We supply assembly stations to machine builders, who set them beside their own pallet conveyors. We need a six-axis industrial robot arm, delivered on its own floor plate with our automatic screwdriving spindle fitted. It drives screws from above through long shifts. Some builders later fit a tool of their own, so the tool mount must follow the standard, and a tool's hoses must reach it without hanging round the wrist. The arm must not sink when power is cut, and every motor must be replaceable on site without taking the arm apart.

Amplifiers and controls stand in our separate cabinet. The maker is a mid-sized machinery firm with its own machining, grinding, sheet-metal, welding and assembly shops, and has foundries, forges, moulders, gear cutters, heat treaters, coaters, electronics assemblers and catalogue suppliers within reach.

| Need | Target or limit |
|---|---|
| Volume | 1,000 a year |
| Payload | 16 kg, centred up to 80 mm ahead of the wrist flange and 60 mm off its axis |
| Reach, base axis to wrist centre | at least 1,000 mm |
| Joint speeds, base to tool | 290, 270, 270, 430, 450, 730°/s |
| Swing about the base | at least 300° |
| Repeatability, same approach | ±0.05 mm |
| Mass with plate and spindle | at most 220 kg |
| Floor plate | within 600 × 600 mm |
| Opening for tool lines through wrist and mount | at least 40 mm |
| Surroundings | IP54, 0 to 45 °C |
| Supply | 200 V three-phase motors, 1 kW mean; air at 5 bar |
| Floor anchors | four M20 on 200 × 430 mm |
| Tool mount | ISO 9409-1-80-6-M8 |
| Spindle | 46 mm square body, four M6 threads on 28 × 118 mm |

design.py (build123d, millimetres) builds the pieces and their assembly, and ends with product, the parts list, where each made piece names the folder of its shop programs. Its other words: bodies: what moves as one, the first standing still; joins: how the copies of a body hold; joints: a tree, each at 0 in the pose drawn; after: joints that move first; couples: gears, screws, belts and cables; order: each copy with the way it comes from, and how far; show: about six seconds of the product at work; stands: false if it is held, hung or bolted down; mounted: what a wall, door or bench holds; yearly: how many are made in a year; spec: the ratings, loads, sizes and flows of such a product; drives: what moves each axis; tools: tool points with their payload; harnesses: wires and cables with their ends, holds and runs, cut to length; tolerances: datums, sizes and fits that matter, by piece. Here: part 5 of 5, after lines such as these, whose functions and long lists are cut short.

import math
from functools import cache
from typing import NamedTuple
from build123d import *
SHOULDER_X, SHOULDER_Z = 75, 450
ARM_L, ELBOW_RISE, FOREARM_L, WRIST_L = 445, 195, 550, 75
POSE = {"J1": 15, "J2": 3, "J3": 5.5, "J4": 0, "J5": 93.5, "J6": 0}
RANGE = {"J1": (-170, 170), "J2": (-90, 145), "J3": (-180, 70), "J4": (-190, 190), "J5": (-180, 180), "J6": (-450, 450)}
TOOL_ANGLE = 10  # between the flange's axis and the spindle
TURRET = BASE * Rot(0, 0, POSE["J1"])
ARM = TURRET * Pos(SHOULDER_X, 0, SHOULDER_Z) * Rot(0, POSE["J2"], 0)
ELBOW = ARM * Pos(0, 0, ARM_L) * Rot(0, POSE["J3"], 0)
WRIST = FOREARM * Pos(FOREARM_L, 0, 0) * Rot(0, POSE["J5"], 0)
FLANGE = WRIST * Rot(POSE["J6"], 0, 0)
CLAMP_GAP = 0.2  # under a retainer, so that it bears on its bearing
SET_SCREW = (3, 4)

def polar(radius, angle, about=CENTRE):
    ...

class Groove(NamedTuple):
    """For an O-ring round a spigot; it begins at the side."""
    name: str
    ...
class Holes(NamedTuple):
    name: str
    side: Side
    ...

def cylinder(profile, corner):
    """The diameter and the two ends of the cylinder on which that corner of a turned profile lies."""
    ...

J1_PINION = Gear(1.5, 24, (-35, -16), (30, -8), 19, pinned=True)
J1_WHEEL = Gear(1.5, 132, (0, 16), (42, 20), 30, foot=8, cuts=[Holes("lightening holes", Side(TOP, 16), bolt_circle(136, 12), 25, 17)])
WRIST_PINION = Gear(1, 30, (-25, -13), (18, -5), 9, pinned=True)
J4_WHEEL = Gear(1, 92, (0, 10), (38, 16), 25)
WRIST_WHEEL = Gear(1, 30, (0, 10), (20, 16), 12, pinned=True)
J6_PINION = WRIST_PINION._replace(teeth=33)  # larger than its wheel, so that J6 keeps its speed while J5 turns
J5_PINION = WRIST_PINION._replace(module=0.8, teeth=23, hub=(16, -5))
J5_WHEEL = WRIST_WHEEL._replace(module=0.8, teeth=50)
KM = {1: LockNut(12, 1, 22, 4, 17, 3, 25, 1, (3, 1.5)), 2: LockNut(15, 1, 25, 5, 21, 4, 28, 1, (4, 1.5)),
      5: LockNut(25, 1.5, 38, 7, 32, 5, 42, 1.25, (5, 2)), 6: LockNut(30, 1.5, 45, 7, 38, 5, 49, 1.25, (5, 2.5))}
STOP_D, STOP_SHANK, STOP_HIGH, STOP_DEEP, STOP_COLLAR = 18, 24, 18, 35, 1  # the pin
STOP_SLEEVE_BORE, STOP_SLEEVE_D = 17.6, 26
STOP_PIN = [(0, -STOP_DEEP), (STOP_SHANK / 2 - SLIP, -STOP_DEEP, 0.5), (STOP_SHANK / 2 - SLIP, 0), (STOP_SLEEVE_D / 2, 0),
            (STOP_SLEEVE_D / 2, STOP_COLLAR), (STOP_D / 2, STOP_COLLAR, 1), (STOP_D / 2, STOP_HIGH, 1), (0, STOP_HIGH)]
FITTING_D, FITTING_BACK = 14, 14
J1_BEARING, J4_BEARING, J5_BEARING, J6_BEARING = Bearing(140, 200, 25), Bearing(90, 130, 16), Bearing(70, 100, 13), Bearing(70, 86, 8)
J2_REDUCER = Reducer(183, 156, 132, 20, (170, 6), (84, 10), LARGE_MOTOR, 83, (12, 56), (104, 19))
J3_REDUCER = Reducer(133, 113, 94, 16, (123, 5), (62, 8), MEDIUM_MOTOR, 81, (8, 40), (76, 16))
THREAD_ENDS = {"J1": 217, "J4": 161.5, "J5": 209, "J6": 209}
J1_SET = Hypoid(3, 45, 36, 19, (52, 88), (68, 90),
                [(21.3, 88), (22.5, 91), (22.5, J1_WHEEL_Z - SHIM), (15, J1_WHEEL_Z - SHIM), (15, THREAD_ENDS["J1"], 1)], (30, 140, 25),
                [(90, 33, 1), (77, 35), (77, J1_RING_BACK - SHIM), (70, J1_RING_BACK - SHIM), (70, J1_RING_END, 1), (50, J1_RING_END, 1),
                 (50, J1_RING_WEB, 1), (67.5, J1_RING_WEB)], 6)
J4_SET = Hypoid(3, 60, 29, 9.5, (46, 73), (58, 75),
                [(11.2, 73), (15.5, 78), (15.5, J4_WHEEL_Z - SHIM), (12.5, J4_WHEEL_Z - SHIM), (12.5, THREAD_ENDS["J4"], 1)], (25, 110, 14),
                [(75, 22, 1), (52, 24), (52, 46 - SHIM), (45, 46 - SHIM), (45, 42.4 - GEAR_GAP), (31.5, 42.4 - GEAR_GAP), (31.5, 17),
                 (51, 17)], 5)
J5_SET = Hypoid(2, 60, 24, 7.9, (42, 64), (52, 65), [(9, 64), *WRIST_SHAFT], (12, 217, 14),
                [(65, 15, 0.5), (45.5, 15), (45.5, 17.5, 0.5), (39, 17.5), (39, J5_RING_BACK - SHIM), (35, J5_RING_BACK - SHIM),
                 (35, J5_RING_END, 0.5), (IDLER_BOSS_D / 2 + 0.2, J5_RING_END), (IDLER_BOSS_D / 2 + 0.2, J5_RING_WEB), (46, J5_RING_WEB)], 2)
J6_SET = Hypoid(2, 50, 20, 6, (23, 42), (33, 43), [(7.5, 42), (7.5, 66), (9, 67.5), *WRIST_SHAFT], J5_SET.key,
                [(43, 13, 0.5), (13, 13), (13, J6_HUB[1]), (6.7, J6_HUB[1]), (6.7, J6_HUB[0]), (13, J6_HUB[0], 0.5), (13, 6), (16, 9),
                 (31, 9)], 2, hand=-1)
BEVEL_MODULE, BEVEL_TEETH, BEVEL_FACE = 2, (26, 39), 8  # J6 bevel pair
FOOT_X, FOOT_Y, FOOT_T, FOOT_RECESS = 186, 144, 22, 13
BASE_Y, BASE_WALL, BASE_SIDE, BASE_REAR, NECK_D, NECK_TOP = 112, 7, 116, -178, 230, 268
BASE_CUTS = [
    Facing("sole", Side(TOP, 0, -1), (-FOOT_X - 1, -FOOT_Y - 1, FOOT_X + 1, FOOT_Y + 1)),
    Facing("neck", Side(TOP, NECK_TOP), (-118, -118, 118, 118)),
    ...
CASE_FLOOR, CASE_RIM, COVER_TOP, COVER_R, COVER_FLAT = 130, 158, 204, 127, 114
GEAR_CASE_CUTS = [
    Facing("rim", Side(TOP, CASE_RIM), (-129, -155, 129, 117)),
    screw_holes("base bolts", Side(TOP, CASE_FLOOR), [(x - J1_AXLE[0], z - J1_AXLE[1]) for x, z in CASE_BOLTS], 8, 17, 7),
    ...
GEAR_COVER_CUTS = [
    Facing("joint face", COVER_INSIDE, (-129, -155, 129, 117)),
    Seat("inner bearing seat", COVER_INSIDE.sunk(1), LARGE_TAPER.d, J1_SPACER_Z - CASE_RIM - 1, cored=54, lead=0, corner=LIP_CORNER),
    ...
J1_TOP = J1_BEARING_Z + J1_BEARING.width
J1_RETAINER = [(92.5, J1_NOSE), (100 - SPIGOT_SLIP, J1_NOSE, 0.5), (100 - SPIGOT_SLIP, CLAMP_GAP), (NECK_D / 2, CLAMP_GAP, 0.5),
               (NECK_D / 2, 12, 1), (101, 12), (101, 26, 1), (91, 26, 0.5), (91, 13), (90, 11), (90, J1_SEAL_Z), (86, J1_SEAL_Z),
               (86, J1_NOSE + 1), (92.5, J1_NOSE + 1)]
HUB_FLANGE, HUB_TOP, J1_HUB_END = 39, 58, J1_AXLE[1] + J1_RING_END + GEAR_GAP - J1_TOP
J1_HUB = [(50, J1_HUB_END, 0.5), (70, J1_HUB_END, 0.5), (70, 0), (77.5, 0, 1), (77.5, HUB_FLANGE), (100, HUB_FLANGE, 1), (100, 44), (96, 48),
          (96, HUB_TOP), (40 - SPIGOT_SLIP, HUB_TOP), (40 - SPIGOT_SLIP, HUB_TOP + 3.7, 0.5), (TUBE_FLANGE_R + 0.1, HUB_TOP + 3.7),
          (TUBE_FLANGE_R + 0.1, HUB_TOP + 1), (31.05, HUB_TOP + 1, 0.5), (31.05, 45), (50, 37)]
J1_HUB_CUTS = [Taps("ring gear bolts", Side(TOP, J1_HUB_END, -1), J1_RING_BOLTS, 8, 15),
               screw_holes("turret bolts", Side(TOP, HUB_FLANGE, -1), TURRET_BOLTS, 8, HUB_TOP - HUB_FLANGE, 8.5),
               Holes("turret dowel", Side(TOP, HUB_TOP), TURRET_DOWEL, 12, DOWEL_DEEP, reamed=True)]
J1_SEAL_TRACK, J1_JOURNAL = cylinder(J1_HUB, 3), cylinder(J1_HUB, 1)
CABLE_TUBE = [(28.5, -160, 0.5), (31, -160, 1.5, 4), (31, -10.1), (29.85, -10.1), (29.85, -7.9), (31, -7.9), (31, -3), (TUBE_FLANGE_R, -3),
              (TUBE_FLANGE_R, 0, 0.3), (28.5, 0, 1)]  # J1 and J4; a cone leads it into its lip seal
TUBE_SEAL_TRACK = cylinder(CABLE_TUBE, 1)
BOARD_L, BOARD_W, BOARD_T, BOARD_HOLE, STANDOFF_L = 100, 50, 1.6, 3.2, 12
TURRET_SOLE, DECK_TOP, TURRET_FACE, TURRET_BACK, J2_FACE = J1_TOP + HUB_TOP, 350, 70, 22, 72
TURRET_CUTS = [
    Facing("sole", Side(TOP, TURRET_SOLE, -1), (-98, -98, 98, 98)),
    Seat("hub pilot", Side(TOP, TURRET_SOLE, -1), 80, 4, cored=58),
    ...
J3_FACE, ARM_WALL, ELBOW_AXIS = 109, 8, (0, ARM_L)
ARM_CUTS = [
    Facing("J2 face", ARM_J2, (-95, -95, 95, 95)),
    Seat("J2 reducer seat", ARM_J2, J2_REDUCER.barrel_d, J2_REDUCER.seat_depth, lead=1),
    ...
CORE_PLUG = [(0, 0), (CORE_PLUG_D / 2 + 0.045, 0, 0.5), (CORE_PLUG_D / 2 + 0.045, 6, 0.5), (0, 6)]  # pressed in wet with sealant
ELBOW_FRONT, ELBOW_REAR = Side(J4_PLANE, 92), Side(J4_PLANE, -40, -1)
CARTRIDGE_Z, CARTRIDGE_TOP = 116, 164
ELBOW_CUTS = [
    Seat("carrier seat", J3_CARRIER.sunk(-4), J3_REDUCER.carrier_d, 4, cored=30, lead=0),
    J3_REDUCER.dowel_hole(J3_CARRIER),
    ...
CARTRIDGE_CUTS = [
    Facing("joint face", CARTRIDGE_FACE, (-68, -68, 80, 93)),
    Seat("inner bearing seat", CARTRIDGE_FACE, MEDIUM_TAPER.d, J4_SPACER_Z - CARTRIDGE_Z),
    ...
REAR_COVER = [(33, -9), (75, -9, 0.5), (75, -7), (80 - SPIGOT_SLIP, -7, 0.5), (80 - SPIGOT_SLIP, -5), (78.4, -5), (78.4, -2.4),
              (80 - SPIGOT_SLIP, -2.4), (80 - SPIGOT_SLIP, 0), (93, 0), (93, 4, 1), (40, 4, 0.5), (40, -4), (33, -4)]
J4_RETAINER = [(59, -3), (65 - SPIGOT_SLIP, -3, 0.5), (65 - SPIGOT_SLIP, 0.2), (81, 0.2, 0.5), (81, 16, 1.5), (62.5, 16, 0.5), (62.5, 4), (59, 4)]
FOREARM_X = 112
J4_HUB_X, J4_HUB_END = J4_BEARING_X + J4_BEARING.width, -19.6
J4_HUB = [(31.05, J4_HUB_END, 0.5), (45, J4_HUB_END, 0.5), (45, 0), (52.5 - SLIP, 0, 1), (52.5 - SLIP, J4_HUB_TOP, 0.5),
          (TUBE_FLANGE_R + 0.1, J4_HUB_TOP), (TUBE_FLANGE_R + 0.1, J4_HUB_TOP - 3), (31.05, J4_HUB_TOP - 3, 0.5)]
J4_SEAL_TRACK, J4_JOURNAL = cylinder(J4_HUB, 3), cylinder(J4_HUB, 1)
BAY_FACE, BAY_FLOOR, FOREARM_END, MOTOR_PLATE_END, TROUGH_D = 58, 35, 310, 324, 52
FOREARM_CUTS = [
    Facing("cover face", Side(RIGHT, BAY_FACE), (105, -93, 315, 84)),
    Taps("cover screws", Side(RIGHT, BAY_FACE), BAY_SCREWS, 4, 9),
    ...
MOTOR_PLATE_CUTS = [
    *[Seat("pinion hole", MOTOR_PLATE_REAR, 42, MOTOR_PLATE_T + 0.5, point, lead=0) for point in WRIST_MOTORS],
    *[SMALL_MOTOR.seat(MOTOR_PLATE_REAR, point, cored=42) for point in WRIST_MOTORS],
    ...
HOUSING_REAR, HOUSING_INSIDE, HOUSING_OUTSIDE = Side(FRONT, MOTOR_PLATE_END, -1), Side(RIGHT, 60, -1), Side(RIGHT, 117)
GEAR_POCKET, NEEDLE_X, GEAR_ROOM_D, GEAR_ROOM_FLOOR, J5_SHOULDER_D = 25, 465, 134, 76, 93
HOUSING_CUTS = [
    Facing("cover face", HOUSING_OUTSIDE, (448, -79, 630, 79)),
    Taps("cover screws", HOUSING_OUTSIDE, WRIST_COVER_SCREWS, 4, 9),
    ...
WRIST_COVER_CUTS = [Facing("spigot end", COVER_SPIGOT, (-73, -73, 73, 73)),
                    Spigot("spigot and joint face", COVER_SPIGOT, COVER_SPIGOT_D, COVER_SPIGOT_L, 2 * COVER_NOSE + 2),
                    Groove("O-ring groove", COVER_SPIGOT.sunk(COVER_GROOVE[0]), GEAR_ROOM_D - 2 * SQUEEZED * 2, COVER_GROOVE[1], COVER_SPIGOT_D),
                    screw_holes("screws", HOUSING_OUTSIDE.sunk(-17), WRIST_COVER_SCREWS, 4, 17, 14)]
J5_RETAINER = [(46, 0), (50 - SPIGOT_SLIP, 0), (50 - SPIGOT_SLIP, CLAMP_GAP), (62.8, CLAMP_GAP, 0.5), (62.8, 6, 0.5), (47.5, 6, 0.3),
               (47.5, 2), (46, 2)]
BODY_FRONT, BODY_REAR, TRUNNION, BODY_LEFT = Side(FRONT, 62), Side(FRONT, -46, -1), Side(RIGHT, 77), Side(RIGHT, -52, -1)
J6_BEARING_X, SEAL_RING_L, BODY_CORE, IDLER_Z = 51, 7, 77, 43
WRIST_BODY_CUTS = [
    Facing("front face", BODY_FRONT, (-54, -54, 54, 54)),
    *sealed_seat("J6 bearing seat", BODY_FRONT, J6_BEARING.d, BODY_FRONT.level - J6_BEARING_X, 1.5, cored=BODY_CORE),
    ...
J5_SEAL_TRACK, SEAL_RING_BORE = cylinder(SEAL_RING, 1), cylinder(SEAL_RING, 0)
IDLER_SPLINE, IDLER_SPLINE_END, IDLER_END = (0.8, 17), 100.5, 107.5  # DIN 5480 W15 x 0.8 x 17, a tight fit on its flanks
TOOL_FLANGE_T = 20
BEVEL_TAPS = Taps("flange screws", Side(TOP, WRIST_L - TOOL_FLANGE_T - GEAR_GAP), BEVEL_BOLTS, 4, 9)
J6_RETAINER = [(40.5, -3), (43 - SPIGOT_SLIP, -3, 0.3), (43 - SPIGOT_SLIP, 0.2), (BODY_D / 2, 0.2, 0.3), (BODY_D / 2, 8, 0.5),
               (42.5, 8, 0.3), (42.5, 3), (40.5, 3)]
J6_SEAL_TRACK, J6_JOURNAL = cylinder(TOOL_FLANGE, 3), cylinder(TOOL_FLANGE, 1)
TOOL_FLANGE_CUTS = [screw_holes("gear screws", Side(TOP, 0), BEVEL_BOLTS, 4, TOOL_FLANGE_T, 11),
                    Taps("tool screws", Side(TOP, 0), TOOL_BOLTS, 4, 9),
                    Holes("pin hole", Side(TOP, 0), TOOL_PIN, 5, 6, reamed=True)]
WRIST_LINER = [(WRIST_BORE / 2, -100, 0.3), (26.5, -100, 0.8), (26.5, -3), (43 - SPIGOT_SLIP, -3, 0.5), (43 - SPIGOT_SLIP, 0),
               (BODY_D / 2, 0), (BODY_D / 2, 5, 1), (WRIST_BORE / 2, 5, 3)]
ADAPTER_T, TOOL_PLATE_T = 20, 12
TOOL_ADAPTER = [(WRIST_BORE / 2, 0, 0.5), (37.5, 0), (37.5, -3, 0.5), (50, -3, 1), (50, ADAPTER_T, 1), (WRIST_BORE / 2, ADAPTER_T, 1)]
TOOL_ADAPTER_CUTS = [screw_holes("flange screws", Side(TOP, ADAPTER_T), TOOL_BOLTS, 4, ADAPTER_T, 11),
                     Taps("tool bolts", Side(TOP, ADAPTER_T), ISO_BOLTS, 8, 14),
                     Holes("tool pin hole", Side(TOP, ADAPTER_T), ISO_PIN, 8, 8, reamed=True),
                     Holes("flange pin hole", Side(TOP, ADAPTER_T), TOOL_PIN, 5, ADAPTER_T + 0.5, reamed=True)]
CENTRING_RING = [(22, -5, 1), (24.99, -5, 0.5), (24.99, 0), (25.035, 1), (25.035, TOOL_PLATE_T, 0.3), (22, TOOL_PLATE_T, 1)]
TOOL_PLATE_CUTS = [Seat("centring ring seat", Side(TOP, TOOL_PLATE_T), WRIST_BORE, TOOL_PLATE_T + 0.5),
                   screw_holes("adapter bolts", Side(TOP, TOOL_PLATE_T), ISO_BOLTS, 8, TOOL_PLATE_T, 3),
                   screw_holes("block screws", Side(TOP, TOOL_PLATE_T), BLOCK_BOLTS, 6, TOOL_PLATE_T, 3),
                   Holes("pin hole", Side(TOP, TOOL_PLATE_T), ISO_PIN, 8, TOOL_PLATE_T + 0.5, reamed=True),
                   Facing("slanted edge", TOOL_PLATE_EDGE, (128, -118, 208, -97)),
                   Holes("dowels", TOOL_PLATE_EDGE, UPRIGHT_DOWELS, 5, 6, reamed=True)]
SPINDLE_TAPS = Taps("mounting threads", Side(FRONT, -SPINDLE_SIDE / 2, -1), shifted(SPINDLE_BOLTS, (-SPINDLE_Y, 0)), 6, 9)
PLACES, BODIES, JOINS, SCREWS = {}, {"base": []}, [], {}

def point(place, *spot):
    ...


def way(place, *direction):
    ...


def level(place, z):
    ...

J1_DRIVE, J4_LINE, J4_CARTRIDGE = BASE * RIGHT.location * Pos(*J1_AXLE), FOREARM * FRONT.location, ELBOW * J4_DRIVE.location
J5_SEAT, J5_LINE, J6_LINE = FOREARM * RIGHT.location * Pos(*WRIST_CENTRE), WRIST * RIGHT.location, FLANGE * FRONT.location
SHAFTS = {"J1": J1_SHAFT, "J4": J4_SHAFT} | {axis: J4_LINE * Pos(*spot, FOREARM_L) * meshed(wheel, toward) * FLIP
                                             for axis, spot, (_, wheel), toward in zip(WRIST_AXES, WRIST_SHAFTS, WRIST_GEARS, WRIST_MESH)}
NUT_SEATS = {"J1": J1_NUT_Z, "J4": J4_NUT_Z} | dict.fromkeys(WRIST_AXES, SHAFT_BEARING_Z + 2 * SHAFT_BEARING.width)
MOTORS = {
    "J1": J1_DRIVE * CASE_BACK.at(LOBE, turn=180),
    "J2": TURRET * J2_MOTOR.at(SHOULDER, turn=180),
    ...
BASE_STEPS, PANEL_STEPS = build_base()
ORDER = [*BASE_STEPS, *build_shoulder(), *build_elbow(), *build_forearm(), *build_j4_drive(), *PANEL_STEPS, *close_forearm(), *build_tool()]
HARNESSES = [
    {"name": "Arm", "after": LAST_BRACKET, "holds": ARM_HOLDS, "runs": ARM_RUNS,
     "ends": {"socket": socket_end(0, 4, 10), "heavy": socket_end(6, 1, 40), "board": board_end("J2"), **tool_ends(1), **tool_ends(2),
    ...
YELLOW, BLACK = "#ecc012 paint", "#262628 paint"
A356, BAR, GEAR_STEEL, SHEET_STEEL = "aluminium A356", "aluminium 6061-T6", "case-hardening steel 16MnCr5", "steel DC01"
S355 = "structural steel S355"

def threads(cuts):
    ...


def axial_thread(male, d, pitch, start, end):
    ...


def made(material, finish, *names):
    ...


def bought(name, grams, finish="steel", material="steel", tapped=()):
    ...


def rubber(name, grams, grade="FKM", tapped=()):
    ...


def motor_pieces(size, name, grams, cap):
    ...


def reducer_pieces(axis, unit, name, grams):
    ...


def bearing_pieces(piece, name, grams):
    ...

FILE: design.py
def hypoid_pieces(axis, gears, grams):
    name = f"hypoid gear pair, {gears.starts} and {gears.teeth} teeth, offset {gears.offset}, cut, hardened and lapped to drawing by a gear maker"
    thread = axial_thread(True, *KM[gears.nut][:2], NUT_SEATS[axis] - 1, THREAD_ENDS[axis])
    return {f"{axis} hypoid pinion": bought(name, grams[0], tapped=thread), f"{axis} ring gear": bought(name, grams[1])}


def lock_nut_pieces(size, grams):
    nut = KM[size]
    thread = axial_thread(False, nut.thread, nut.pitch, 0, nut.width)
    return {f"Lock nut KM{size}": bought(f"slotted nut DIN 981 KM{size}, M{nut.thread} x {nut.pitch}", grams[0], tapped=thread),
            f"Tab washer MB{size}": bought(f"tab washer DIN 5406 MB{size}", grams[1])}


def fits(cut):
    """What is asked of a cut beyond the general tolerance."""
    def bores(spots, down):
        band = {"size": "H7", "position": 0.04} if cut.d <= 100 else {"size": [-0.025, 0.025], "position": 0.07}
        band |= {"size": "JS6"} if "needle bearing seat" in cut.name else {}
        band |= {"position": 0.2} if cut.name.endswith("plug seat") else {}
        band |= {"size": "H8", "position": 0.1} if cut.name.endswith(sealing) else {}
        hardened = any(cut is each for each in J1_HUB_CUTS + TOOL_FLANGE_CUTS)  # reamed before their seal tracks are hardened
        band |= {"size": [-0.012, 0.012]} if hardened else {}
        return [{"at": point(cut.side.at(spot, down)), "d": cut.d, "ra": 1.6} | band for spot in spots]

    sealing = ("seal seat", "end cap seat", "cover pilot")
    if isinstance(cut, Holes) and cut.reamed:
        return bores(cut.points, cut.head_depth + 3)
    if isinstance(cut, Groove):
        return [{"at": point(cut.side.at((d / 2, 0), down)), "size": "h9", "ra": 1.6} for d, down in ((cut.d, cut.width / 2), (cut.spigot, cut.width + 1))]
    if cut.name.endswith("journal"):
        return [{"at": point(cut.side.at((cut.d / 2, 0), 2)), "size": [-0.035, 0], "position": 0.04, "ra": 1.6},
                *[{"at": point(cut.side.at((0, cut.d / 2 + out), down)), "place": 0.05} for out, down in ((-2, 0), (2, cut.depth))]]
    located = cut.name.endswith(("bearing seat", "reducer seat", "carrier seat", "ring seat", "plug seat", "pilot", *sealing))
    clamped = cut.name in ("J1 bearing seat", "J4 bearing seat", "J5 bearing seat", "J6 bearing seat", "shaft bearing seat", "O-ring recess")
    return (bores([cut.point], cut.depth / 2) if located else []) + (
        [{"at": point(cut.side.at(polar(cut.d / 2 - 0.5, 90, cut.point), cut.depth)), "place": 0.03}] if clamped else [])


def toleranced(cuts, datum, *features):
    return {"general": "ISO 2768-mK", "datums": [list(datum)], "features": [*(each for cut in cuts for each in fits(cut)), *features]}


def sized(face, size, ra=1.6):
    d, start, end = face
    return {"at": [0, d / 2, (start + end) / 2], "size": size, "ra": ra}


def placed(r, z, band=0.05):
    return {"at": [r, 0, z], "place": band}


def clamping(profile, seal):
    """A retainer's nose, from the face that stands CLAMP_GAP off its housing, and the bore for its lip seal at that corner."""
    (r, z), out = profile[0], profile[3][0]
    pilot = [sized(cylinder(profile, 1), "h8")] if z else []
    return toleranced((), (out - 3, 0, CLAMP_GAP), placed(r + 1, z, 0.03), sized(cylinder(profile, seal), "H8"), *pilot)


def hinge(name, on, moves, place):
    joint = {"name": name, "type": "hinge", "on": on, "moves": moves, "at": point(place), "axis": way(place)}
    return joint | ({"range": [limit - POSE[name] for limit in RANGE[name]]} if name in RANGE else {})


def couple(follows, drive, ratio, follower, driver, unit=False):
    return {"follows": follows, "drive": drive, "ratio": ratio, "between": [follower, driver]} | ({"unit": True} if unit else {})


def drive(axis, size, number, rated, peak, speed):
    by = [f"{size} motor {part}-{number}" for part in ("stator", "rotor")]
    return {"joint": axis, "by": by, "rated": rated, "peak": peak, "speed": speed, "brake": True}


def over(turn, reach, height, twist):
    """The joints that put the wrist centre there, with the spindle upright and swung round by twist."""
    out, up, forearm = reach - SHOULDER_X, height - SHOULDER_Z, math.hypot(FOREARM_L, ELBOW_RISE)
    span = math.hypot(out, up)
    j2 = math.atan2(out, up) - math.acos((ARM_L ** 2 + span ** 2 - forearm ** 2) / (2 * ARM_L * span))
    j3 = math.acos((span ** 2 - ARM_L ** 2 - forearm ** 2) / (2 * ARM_L * forearm)) - math.atan2(FOREARM_L, ELBOW_RISE)
    hand = Rot(0, -math.degrees(j2 + j3), 0) * Rot(0, 0, twist) * Rot(0, 90 + TOOL_ANGLE, 0)
    x, y, z = way(hand, 1, 0, 0), way(hand, 0, 1, 0), way(hand)
    angles = {"J2": j2, "J3": j3, "J4": math.atan2(x[1], -x[2]), "J5": math.acos(x[0]), "J6": math.atan2(y[0], z[0])}
    return {"J1": turn} | {axis: round(math.degrees(angle) - POSE[axis], 1) for axis, angle in angles.items()}


J2_RATIO, J3_RATIO = 102.17, 107.66  # with the case held; one less with the carrier held
PITCHING = Rot(-90, 0, 0)
FITTING_THREAD = axial_thread(True, FITTING_D, 1, -FITTING_BACK, 0)
BEVEL_SET = f"bevel gear pair, module {BEVEL_MODULE}, {BEVEL_TEETH[0]} and {BEVEL_TEETH[1]} teeth, hardened and lapped"
SMALL_SERVO = "AC servo motor 200 V 400 W, 1 N m, 6000 rpm, with shaft seal, 1.3 N m brake and absolute encoder"
SPINDLE_UNIT = "automatic screwdriving spindle with 400 W servo drive, air stroke and blow feed"

product = {
    "name": "M-10iD/16S six-axis industrial robot arm",
    "yearly": 1000,
    "pieces": {
        **made("cast iron", BLACK, "Base"),
        **made(A356, YELLOW, "Turret", "Lower arm", "Elbow housing", "J4 cartridge", "Forearm", "Forearm cover"),
        **made(A356, BLACK, "J1 gear case", "J1 gear cover", "Wrist housing", "Wrist cover", "Wrist body"),
        **made(BAR, BLACK, "J1 bearing cap", "Elbow rear cover", "J4 retainer", "J6 retainer", "Tool adapter"),
        **made(BAR, "black anodised aluminium", "Wrist liner"),
        **made(BAR, YELLOW, "Core plug", "Wrist motor plate"),
        "Wrist plug": {"folder": "core_plug", "material": BAR, "finish": BLACK},
        **made(BAR, "aluminium", "Tool plate", "Tool upright", "Corner block"),
        **made("steel C45", YELLOW, "J1 hub"),
        **made("steel C45", BLACK, "J1 retainer", "J5 retainer"),
        **made("steel C45", "blackened steel", "J4 hub", "Cable tube", "Tool flange", "J5 seal ring", "Centring ring"),
        **made("steel C45", "steel", "J1 bearing spacer", "J4 bearing spacer", "J6 bearing spacer"),
        **made("alloy steel 42CrMo4", "blackened steel", "Stop pin"),
        **made(GEAR_STEEL, "steel", "J1 motor pinion", "J1 wheel", "Wrist motor pinion", "J4 wheel", "Wrist wheel", "J5 motor pinion",
               "J5 wheel", "J6 motor pinion"),
        **made(SHEET_STEEL, BLACK, "J1 motor cover", "J1 motor lid", "Connector plate"),
        **made(S355, BLACK, "Cable bracket", "Arm cable bracket", "Turret cable bracket", "Elbow cable bracket", "Outlet bracket"),
        **made(S355, "blackened steel", "Bearing keeper", "J2 load ring", "J3 load ring"),
        **made("rubber NBR", "black rubber", "Forearm cover gasket", "Connector plate gasket"),
        **made("mild steel S235", "dark grey paint", "Mounting plate"),
        **made("FR4", "green plastic", "Backup board"),
        **motor_pieces("Large", "AC servo motor 200 V 2.5 kW, 8 N m, 5000 rpm, with shaft seal, 8 N m brake and absolute encoder", 9600, "#c8201c plastic"),
        **motor_pieces("Medium", "AC servo motor 200 V 1 kW, 3.2 N m, 5000 rpm, with shaft seal, 3 N m brake and absolute encoder", 4200, "#c8201c plastic"),
        **motor_pieces("Small", SMALL_SERVO, 1400, "black plastic"),
        **motor_pieces("Sealed", SMALL_SERVO + ", IP67 with M17 and M12 sockets", 1500, "black plastic"),
        **reducer_pieces("J2", J2_REDUCER, f"cycloidal reducer RV-60N, {J2_RATIO}:1, with angular-contact main bearings and lip seal", 8900),
        **reducer_pieces("J3", J3_REDUCER, f"cycloidal reducer RV-25N, {J3_RATIO}:1, with angular-contact main bearings and lip seal", 3800),
        **hypoid_pieces("J1", J1_SET, (1300, 3000)),
        **hypoid_pieces("J4", J4_SET, (440, 1900)),
        **hypoid_pieces("J5", J5_SET, (375, 690)),
        **hypoid_pieces("J6", J6_SET, (380, 295)),
        "J6 bevel pinion": bought(BEVEL_SET, 190, tapped=axial_thread(True, 12, 1, IDLER_SPLINE_END, IDLER_END)),
        "J6 bevel gear": bought(BEVEL_SET, 510, tapped=threads([BEVEL_TAPS])),
        **bearing_pieces("J1 bearing", "crossed roller bearing RB14025, 140 x 200 x 25, open", 2600),
        **bearing_pieces("J4 bearing", "crossed roller bearing RB9016, 90 x 130 x 16", 750),
        **bearing_pieces("J5 bearing", "crossed roller bearing RB7013, 70 x 100 x 13", 350),
        **bearing_pieces("J6 bearing", "crossed roller bearing RA7008, 70 x 86 x 8", 100),
        **bearing_pieces("Large taper bearing", "tapered roller bearing 31306, 30 x 72 x 20.75", 390),
        **bearing_pieces("Medium taper bearing", "tapered roller bearing 32005, 25 x 47 x 15", 114),
        **bearing_pieces("Small taper bearing", "tapered roller bearing 30202, 15 x 35 x 11.75", 54),
        **bearing_pieces("Shaft bearing", "angular-contact ball bearing 7202 B, 15 x 35 x 11, matched for pairs", 46),
        "Needle bearing": bought("drawn-cup needle bearing HK1816, 18 x 24 x 16", 18),
        "J1 needle bearing": bought("machined needle bearing NK45/30, 45 x 55 x 30", 140),
        "Shim 30x42": bought("shim ring DIN 988, 30 x 42 x 0.5", 2.7),
        "Shim 15x21": bought("shim ring DIN 988, 15 x 21 x 0.5", 0.7),
        "Shim 25x35": bought("shim ring DIN 988, 25 x 35 x 0.5", 1.8),
        "J1 ring shim": bought("peelable steel shim 140 x 154 x 0.5", 12),
        "J4 ring shim": bought("peelable steel shim 90 x 104 x 0.5", 8),
        "J5 ring shim": bought("peelable steel shim 70 x 78 x 0.5", 3.5),
        "J6 gear shim": bought("peelable steel shim 70 x 75 x 0.5", 2),
        **lock_nut_pieces(6, (43, 8)),
        **lock_nut_pieces(5, (28, 6)),
        **lock_nut_pieces(2, (10, 2.5)),
        **lock_nut_pieces(1, (7, 2)),
        "Key 8x7x25": bought("parallel key DIN 6885 A 8 x 7 x 25", 10),
        "Key 8x7x14": bought("parallel key DIN 6885 A 8 x 7 x 14", 5),
        "Key 4x4x14": bought("parallel key DIN 6885 A 4 x 4 x 14", 1.6),
        "J1 seal": rubber("lip seal DIN 3760, 155 x 180 x 15", 125),
        "J4 seal": rubber("lip seal DIN 3760, 105 x 125 x 12", 60),
        "J5 seal": rubber("lip seal 85 x 95 x 4", 8),
        "J6 seal": rubber("lip seal 75 x 85 x 5", 8),
        "Tube seal": rubber("lip seal DIN 3760, 62 x 80 x 8", 25),
        "J1 O-ring": rubber("O-ring 200 x 1.5", 1.4, "NBR"),
        "J4 O-ring": rubber("O-ring 156 x 2", 2, "NBR"),
        "J4 retainer O-ring": rubber("O-ring 130 x 1.5", 0.9, "NBR"),
        "J5 retainer O-ring": rubber("O-ring 100 x 1.5", 0.7, "NBR"),
        "Wrist body O-ring": rubber("O-ring 86 x 1.5", 0.6, "NBR"),
        "Flange O-ring": rubber("O-ring 67 x 1.5", 0.5, "NBR"),
        "Wrist cover O-ring": rubber("O-ring 130 x 2", 1.6, "NBR"),
        "J2 reducer O-ring": rubber("O-ring 152 x 2", 2, "NBR"),
        "J3 reducer O-ring": rubber("O-ring 109 x 2", 1.4, "NBR"),
        "Tube O-ring": rubber("O-ring 59 x 1.5", 0.4, "NBR"),
        "Large motor O-ring": rubber("O-ring 107 x 1.5", 0.8, "NBR"),
        "Medium motor O-ring": rubber("O-ring 77 x 1.5", 0.5, "NBR"),
        "Small motor O-ring": rubber("O-ring 47 x 1.5", 0.3, "NBR"),
        "Liner seal": rubber("rotary X-ring 53 x 1.8", 0.7),
        "Forearm cover end seal": bought("self-adhesive closed-cell EPDM foam strip 4.5 x 1.5, cut to length", 0.2, "black rubber", "foam"),
        "End cap": rubber("sealing end cap 47 x 7", 13, "NBR"),
        "J3 end cap": rubber("sealing end cap 75 x 8", 32, "NBR"),
        "Cable entry seal": rubber("slit cable entry seal for a 40 hole, with two bores", 16, "NBR"),
        "Grommet": rubber("ribbed sealing grommet for a 16 hole and a cable of 7 to 8", 3, "NBR"),
        "Stop sleeve": bought(f"polyurethane buffer sleeve, bore {STOP_SLEEVE_BORE} for an {STOP_D} pin, {STOP_SLEEVE_D} outside, "
                              f"{STOP_HIGH - STOP_COLLAR} long, 90 Shore A", 5, "black rubber", "TPU"),
        **{name: {"bought": f"ISO4762 {title}", "finish": "blackened steel"} for name, title in SCREWS.items()},
        "Earth screw": {"bought": "ISO4762 M6x12"},
        "Bonding screw": {"bought": "ISO4762 M6x8"},
        "Washer M8": {"bought": "ISO7089 M8"},
        "Earth lock washer": bought("serrated lock washer DIN 6798 A 6.4", 0.3, "zinc steel"),
        "Oil plug with sealing patch": {"bought": "ISO4026 M8x8"},
        "Set screw with locking patch": {"bought": "ISO4026 M{}x{}".format(*SET_SCREW)},
        "Diamond pin": bought("diamond locating pin 5 x 12, hardened", 1.5),
        "Diamond pin 8x20": bought("diamond locating pin 8 x 20, hardened", 7),
        "Diamond pin 12x20": bought("diamond locating pin 12 x 20, hardened", 15),
        "Dowel": {"bought": "ISO2338 5x12"},
        "Dowel 8x20": {"bought": "ISO2338 8x20"},
        "Dowel 12x20": {"bought": "ISO2338 12x20"},
        "Stand-off": {"bought": f"STANDOFF M3x{STANDOFF_L}"},
        "Robot cable socket": bought("modular heavy-duty bulkhead socket 16 B with gasket, 250 V: crimp contacts 6 x 40 A, 8 x 16 A, "
                                     "20 x 10 A and two earths", 300, "grey paint", "aluminium"),
        "Signal socket": bought("M23 flange socket with gasket, 17 contacts, IP67", 45, "nickel", "zinc"),
        "Tool socket": bought("M12 bulkhead socket with O-ring and potted back, 8 contacts, IP67", 20, "nickel", "brass", FITTING_THREAD),
        "Air union": bought("push-in bulkhead union for 6 mm hose, M14 x 1", 27, "nickel", "brass", FITTING_THREAD),
        "Bulkhead nut": bought("bulkhead lock nut M14 x 1", 3, "nickel", "brass", axial_thread(False, FITTING_D, 1, 0, 4)),
        "Battery box": bought("battery box with gasket and four 1.5 V alkaline C cells, 6 V, for the encoders", 360, "black plastic", "ABS"),
        "Spindle body": bought(SPINDLE_UNIT, 1900, "#57514c paint", tapped=threads([SPINDLE_TAPS])),
        "Spindle gearhead": bought(SPINDLE_UNIT, 700, "aluminium"),
        "Spindle motor": bought(SPINDLE_UNIT, 1300, BLACK),
        "Spindle collar": bought(SPINDLE_UNIT, 200),
        "Spindle nose": bought(SPINDLE_UNIT, 400, "blackened steel"),
        "Spindle valve": bought(SPINDLE_UNIT, 40, "chrome"),
    },

    "tolerances": {
        "Base": toleranced(BASE_CUTS, (FOOT_X - 10, 0, 0)),
        "J1 gear cover": toleranced(GEAR_COVER_CUTS, (0, -120, CASE_RIM)),
        "Turret": toleranced(TURRET_CUTS, (60, 0, TURRET_SOLE)),
        "Lower arm": toleranced(ARM_CUTS, (0, -J2_FACE, 79)),
        "Elbow housing": toleranced(ELBOW_CUTS, (ELBOW_FRONT.level, 0, ELBOW_RISE + 75)),
        "J4 cartridge": toleranced(CARTRIDGE_CUTS, (0, -40, CARTRIDGE_Z)),
        "Wrist housing": toleranced(HOUSING_CUTS, (MOTOR_PLATE_END, -40, 0), {"at": [MOTOR_PLATE_END + GEAR_POCKET + CLAMP_GAP, -94, 2], "place": 0.05}),
        "Wrist cover": toleranced(WRIST_COVER_CUTS, (FOREARM_L, -HOUSING_OUTSIDE.level, 72)),
        "Wrist body": toleranced(WRIST_BODY_CUTS, (BODY_FRONT.level, 0, 48)),
        "J1 gear case": toleranced(GEAR_CASE_CUTS, (0, 60, BASE_SIDE)),
        "Forearm": toleranced(FOREARM_CUTS, (FOREARM_X, 0, 48)),
        "Wrist motor plate": toleranced(MOTOR_PLATE_CUTS, (-100, 0, 0)),
        "Tool plate": toleranced(TOOL_PLATE_CUTS, (80, 30, 0)),
        "Tool adapter": toleranced(TOOL_ADAPTER_CUTS, (28, 0, 0), *(sized(cylinder(TOOL_ADAPTER, k), "H7") for k in (0, 1))),
        "Centring ring": toleranced((), (24, 0, TOOL_PLATE_T), *(sized(cylinder(CENTRING_RING, k), "h7") for k in (1, 3))),
        "J1 hub": toleranced(J1_HUB_CUTS, (73, 0, 0), sized(J1_JOURNAL, "h5", 0.8), sized(J1_SEAL_TRACK, "h8", 0.4), placed(53, J1_HUB_END),
                             sized(cylinder(J1_HUB, 9), "h9"), sized(cylinder(J1_HUB, 13), "H9")),
        "J4 hub": toleranced((), (48, 0, 0), sized(J4_JOURNAL, "h5", 0.8), sized(J4_SEAL_TRACK, "h6", 0.4), placed(33, J4_HUB_END),
                             sized(cylinder(J4_HUB, 0), "H9")),
        "Cable tube": toleranced((), (32, 0, -3), sized(TUBE_SEAL_TRACK, "h8", 0.4), *(sized(cylinder(CABLE_TUBE, k), "h9") for k in (3, 7))),
        "J5 seal ring": toleranced((), (39, 0, 0), sized(SEAL_RING_BORE, "H6", 0.8), sized(J5_SEAL_TRACK, "h8", 0.4), placed(37, SEAL_RING_L)),
        "Tool flange": toleranced(TOOL_FLANGE_CUTS, (36, 0, -16), sized(J6_JOURNAL, "h5", 0.8), sized(J6_SEAL_TRACK, "h6", 0.4),
                                  placed(27, -TOOL_FLANGE_T)),
        "J1 retainer": clamping(J1_RETAINER, 10),
        "J4 retainer": clamping(J4_RETAINER, 5),
        "J5 retainer": clamping(J5_RETAINER, 5),
        "J6 retainer": clamping(J6_RETAINER, 5),
        "Elbow rear cover": toleranced((), (82, 0, 0), sized(cylinder(REAR_COVER[7:], 0), "h8"), sized(cylinder(REAR_COVER, 5), "h9"),
                                       sized(cylinder(REAR_COVER, 11), "H8")),
        "Wrist liner": toleranced((), (48, 0, 0), sized(cylinder(WRIST_LINER, 1), "h8", 0.8), sized(cylinder(WRIST_LINER, 3), "h8")),
        **{plug: toleranced((), (20, 0, 0), sized(cylinder(CORE_PLUG, 1), "h7")) for plug in ("Core plug", "Wrist plug")},
        "Stop pin": toleranced((), (12.5, 0, 0), *(sized(cylinder(STOP_PIN, k), "h8") for k in (1, 5))),
    },
    "bodies": BODIES,
    "joins": JOINS,
    "joints": [
        hinge("J1", "base", "turret", level(TURRET, J1_TOP - J1_BEARING.width / 2)),
        hinge("J2", "turret", "lower arm", level(ARM * PITCHING, -J2_FACE)),
        hinge("J3", "lower arm", "elbow", level(ELBOW * PITCHING, -J3_FACE)),
        hinge("J4", "elbow", "forearm", level(J4_LINE, J4_HUB_X)),
        hinge("J5", "forearm", "wrist", WRIST * PITCHING),
        hinge("J6", "wrist", "flange", level(J6_LINE, WRIST_L)) | {"after": {"J5": -POSE["J5"]}},  # this tool needs a straight wrist
        hinge("J1 pinion", "base", "J1 pinion", level(J1_DRIVE, CASE_RIM)),
        hinge("J4 pinion", "elbow", "J4 pinion", level(J4_CARTRIDGE, CARTRIDGE_Z)),
        hinge("J5 pinion", "forearm", "J5 pinion", level(SHAFTS["J5"], 200)),
        hinge("J6 pinion", "forearm", "J6 pinion", level(SHAFTS["J6"], 200)),
        hinge("J6 idler", "wrist", "J6 idler", level(J5_LINE, TRUNNION.level)),
        *[hinge(f"{axis} rotor", body, f"{axis} rotor", MOTORS[axis])
          for axis, body in zip(MOTORS, ("base", "turret", "elbow", "elbow", "forearm", "forearm"))],
    ],
    "couples": [
        couple("J1 pinion", "J1", -J1_SET.ratio, "J1 hypoid pinion-1", "J1 ring gear-1"),
        couple("J1 rotor", "J1 pinion", J1_WHEEL.teeth / J1_PINION.teeth, "J1 motor pinion-1", "J1 wheel-1"),
        couple("J2 rotor", "J2", 1 - J2_RATIO, "J2 input gear-1", "J2 reducer case-1", True),
        couple("J3 rotor", "J3", J3_RATIO - 1, "J3 input gear-1", "J3 reducer case-1", True),
        couple("J4 pinion", "J4", -J4_SET.ratio, "J4 hypoid pinion-1", "J4 ring gear-1"),
        couple("J4 rotor", "J4 pinion", -J4_WHEEL.teeth / WRIST_PINION.teeth, "Wrist motor pinion-1", "J4 wheel-1"),
        couple("J5 pinion", "J5", -J5_SET.ratio, "J5 hypoid pinion-1", "J5 ring gear-1"),
        couple("J5 rotor", "J5 pinion", -J5_WHEEL.teeth / J5_PINION.teeth, "J5 motor pinion-1", "J5 wheel-1"),
        couple("J6 idler", "J6", -BEVEL_TEETH[1] / BEVEL_TEETH[0], "J6 bevel pinion-1", "J6 bevel gear-1"),
        couple("J6 pinion", "J6 idler", J6_SET.ratio, "J6 hypoid pinion-1", "J6 ring gear-1"),
        couple("J6 rotor", "J6 pinion", -WRIST_WHEEL.teeth / J6_PINION.teeth, "J6 motor pinion-1", "Wrist wheel-1"),
    ],
    "drives": [
        drive("J1", "Large", 1, 500, 1200, 290),
        drive("J2", "Large", 2, 600, 1500, 270),
        drive("J3", "Medium", 1, 245, 612, 270),
        drive("J4", "Sealed", 1, 45, 120, 430),
        drive("J5", "Small", 1, 42, 110, 450),
        drive("J6", "Small", 2, 21, 50, 730) | {"with": "J5"},
    ],
    "tools": [{"on": "Tool flange-1", "at": point(FLANGE, WRIST_L, 0, 0), "payload_kg": 16}],
    # The controller stands in a cabinet of its own, with the amplifiers, the brake outputs and the stop circuit. Through the base's sockets:
    #   200 V three-phase from six amplifiers, 10, 10, 5.5 and 3 x 2.6 A, and 2.5 times that at peak, each with its earth: "J1" and "Arm"
    #   90 V, 0.4 A from six brake outputs: the same harnesses, to the brakes, which close without current
    #   5 V, 0.9 A and six data pairs: "Signals" to the board, fused at 1.5 A; "J1" and "Arm" to the encoders
    #   24 V, 0.7 A, six signals and air for the tool: "Arm" to the outlets on the elbow, behind the hollow forearm and wrist
    # 6 V, under 1 mA from the battery box: "Battery" to the board, and on to the encoders, which report a weak battery.
    # The socket's earth goes to the connector plate ("Plate earth"), on to the base ("Earth strap"), and to the cell ("Earth").
    # The encoder cables' screens reach that plate through the board's stand-offs, which are pressed into bare holes.
    "harnesses": HARNESSES,
    "order": ORDER,
    "show": [
        {"move": over(-55, 720, 720, -30), "seconds": 1.2},
        {"move": over(-55, 720, 600, -30), "seconds": 0.6},
        {"move": over(-55, 720, 720, -30), "seconds": 0.5},
        {"move": {"J1": 20, "J2": -5, "J3": -15, "J4": 70, "J5": -35, "J6": 20}, "seconds": 1.1},
        {"move": over(120, 640, 720, -90), "seconds": 1.2},
        {"move": over(120, 640, 600, -90), "seconds": 0.6},
        {"move": over(120, 640, 720, -90), "seconds": 0.5},
        {"move": dict.fromkeys(POSE, 0), "seconds": 1.3},
    ],
    "stands": False,
    "mounted": ["Mounting plate-1"],
    "spec": {"grams": 194000, "volts": 200, "watts": 1000, "ip": 54, "celsius": [0, 45],
             "flows": [{"of": "air", "bar": 5, "bore": 3.5} | {end: point(place, 0, 0, 10) for end, place in zip(("in", "out"), PLACES["Air union"])}]},
}
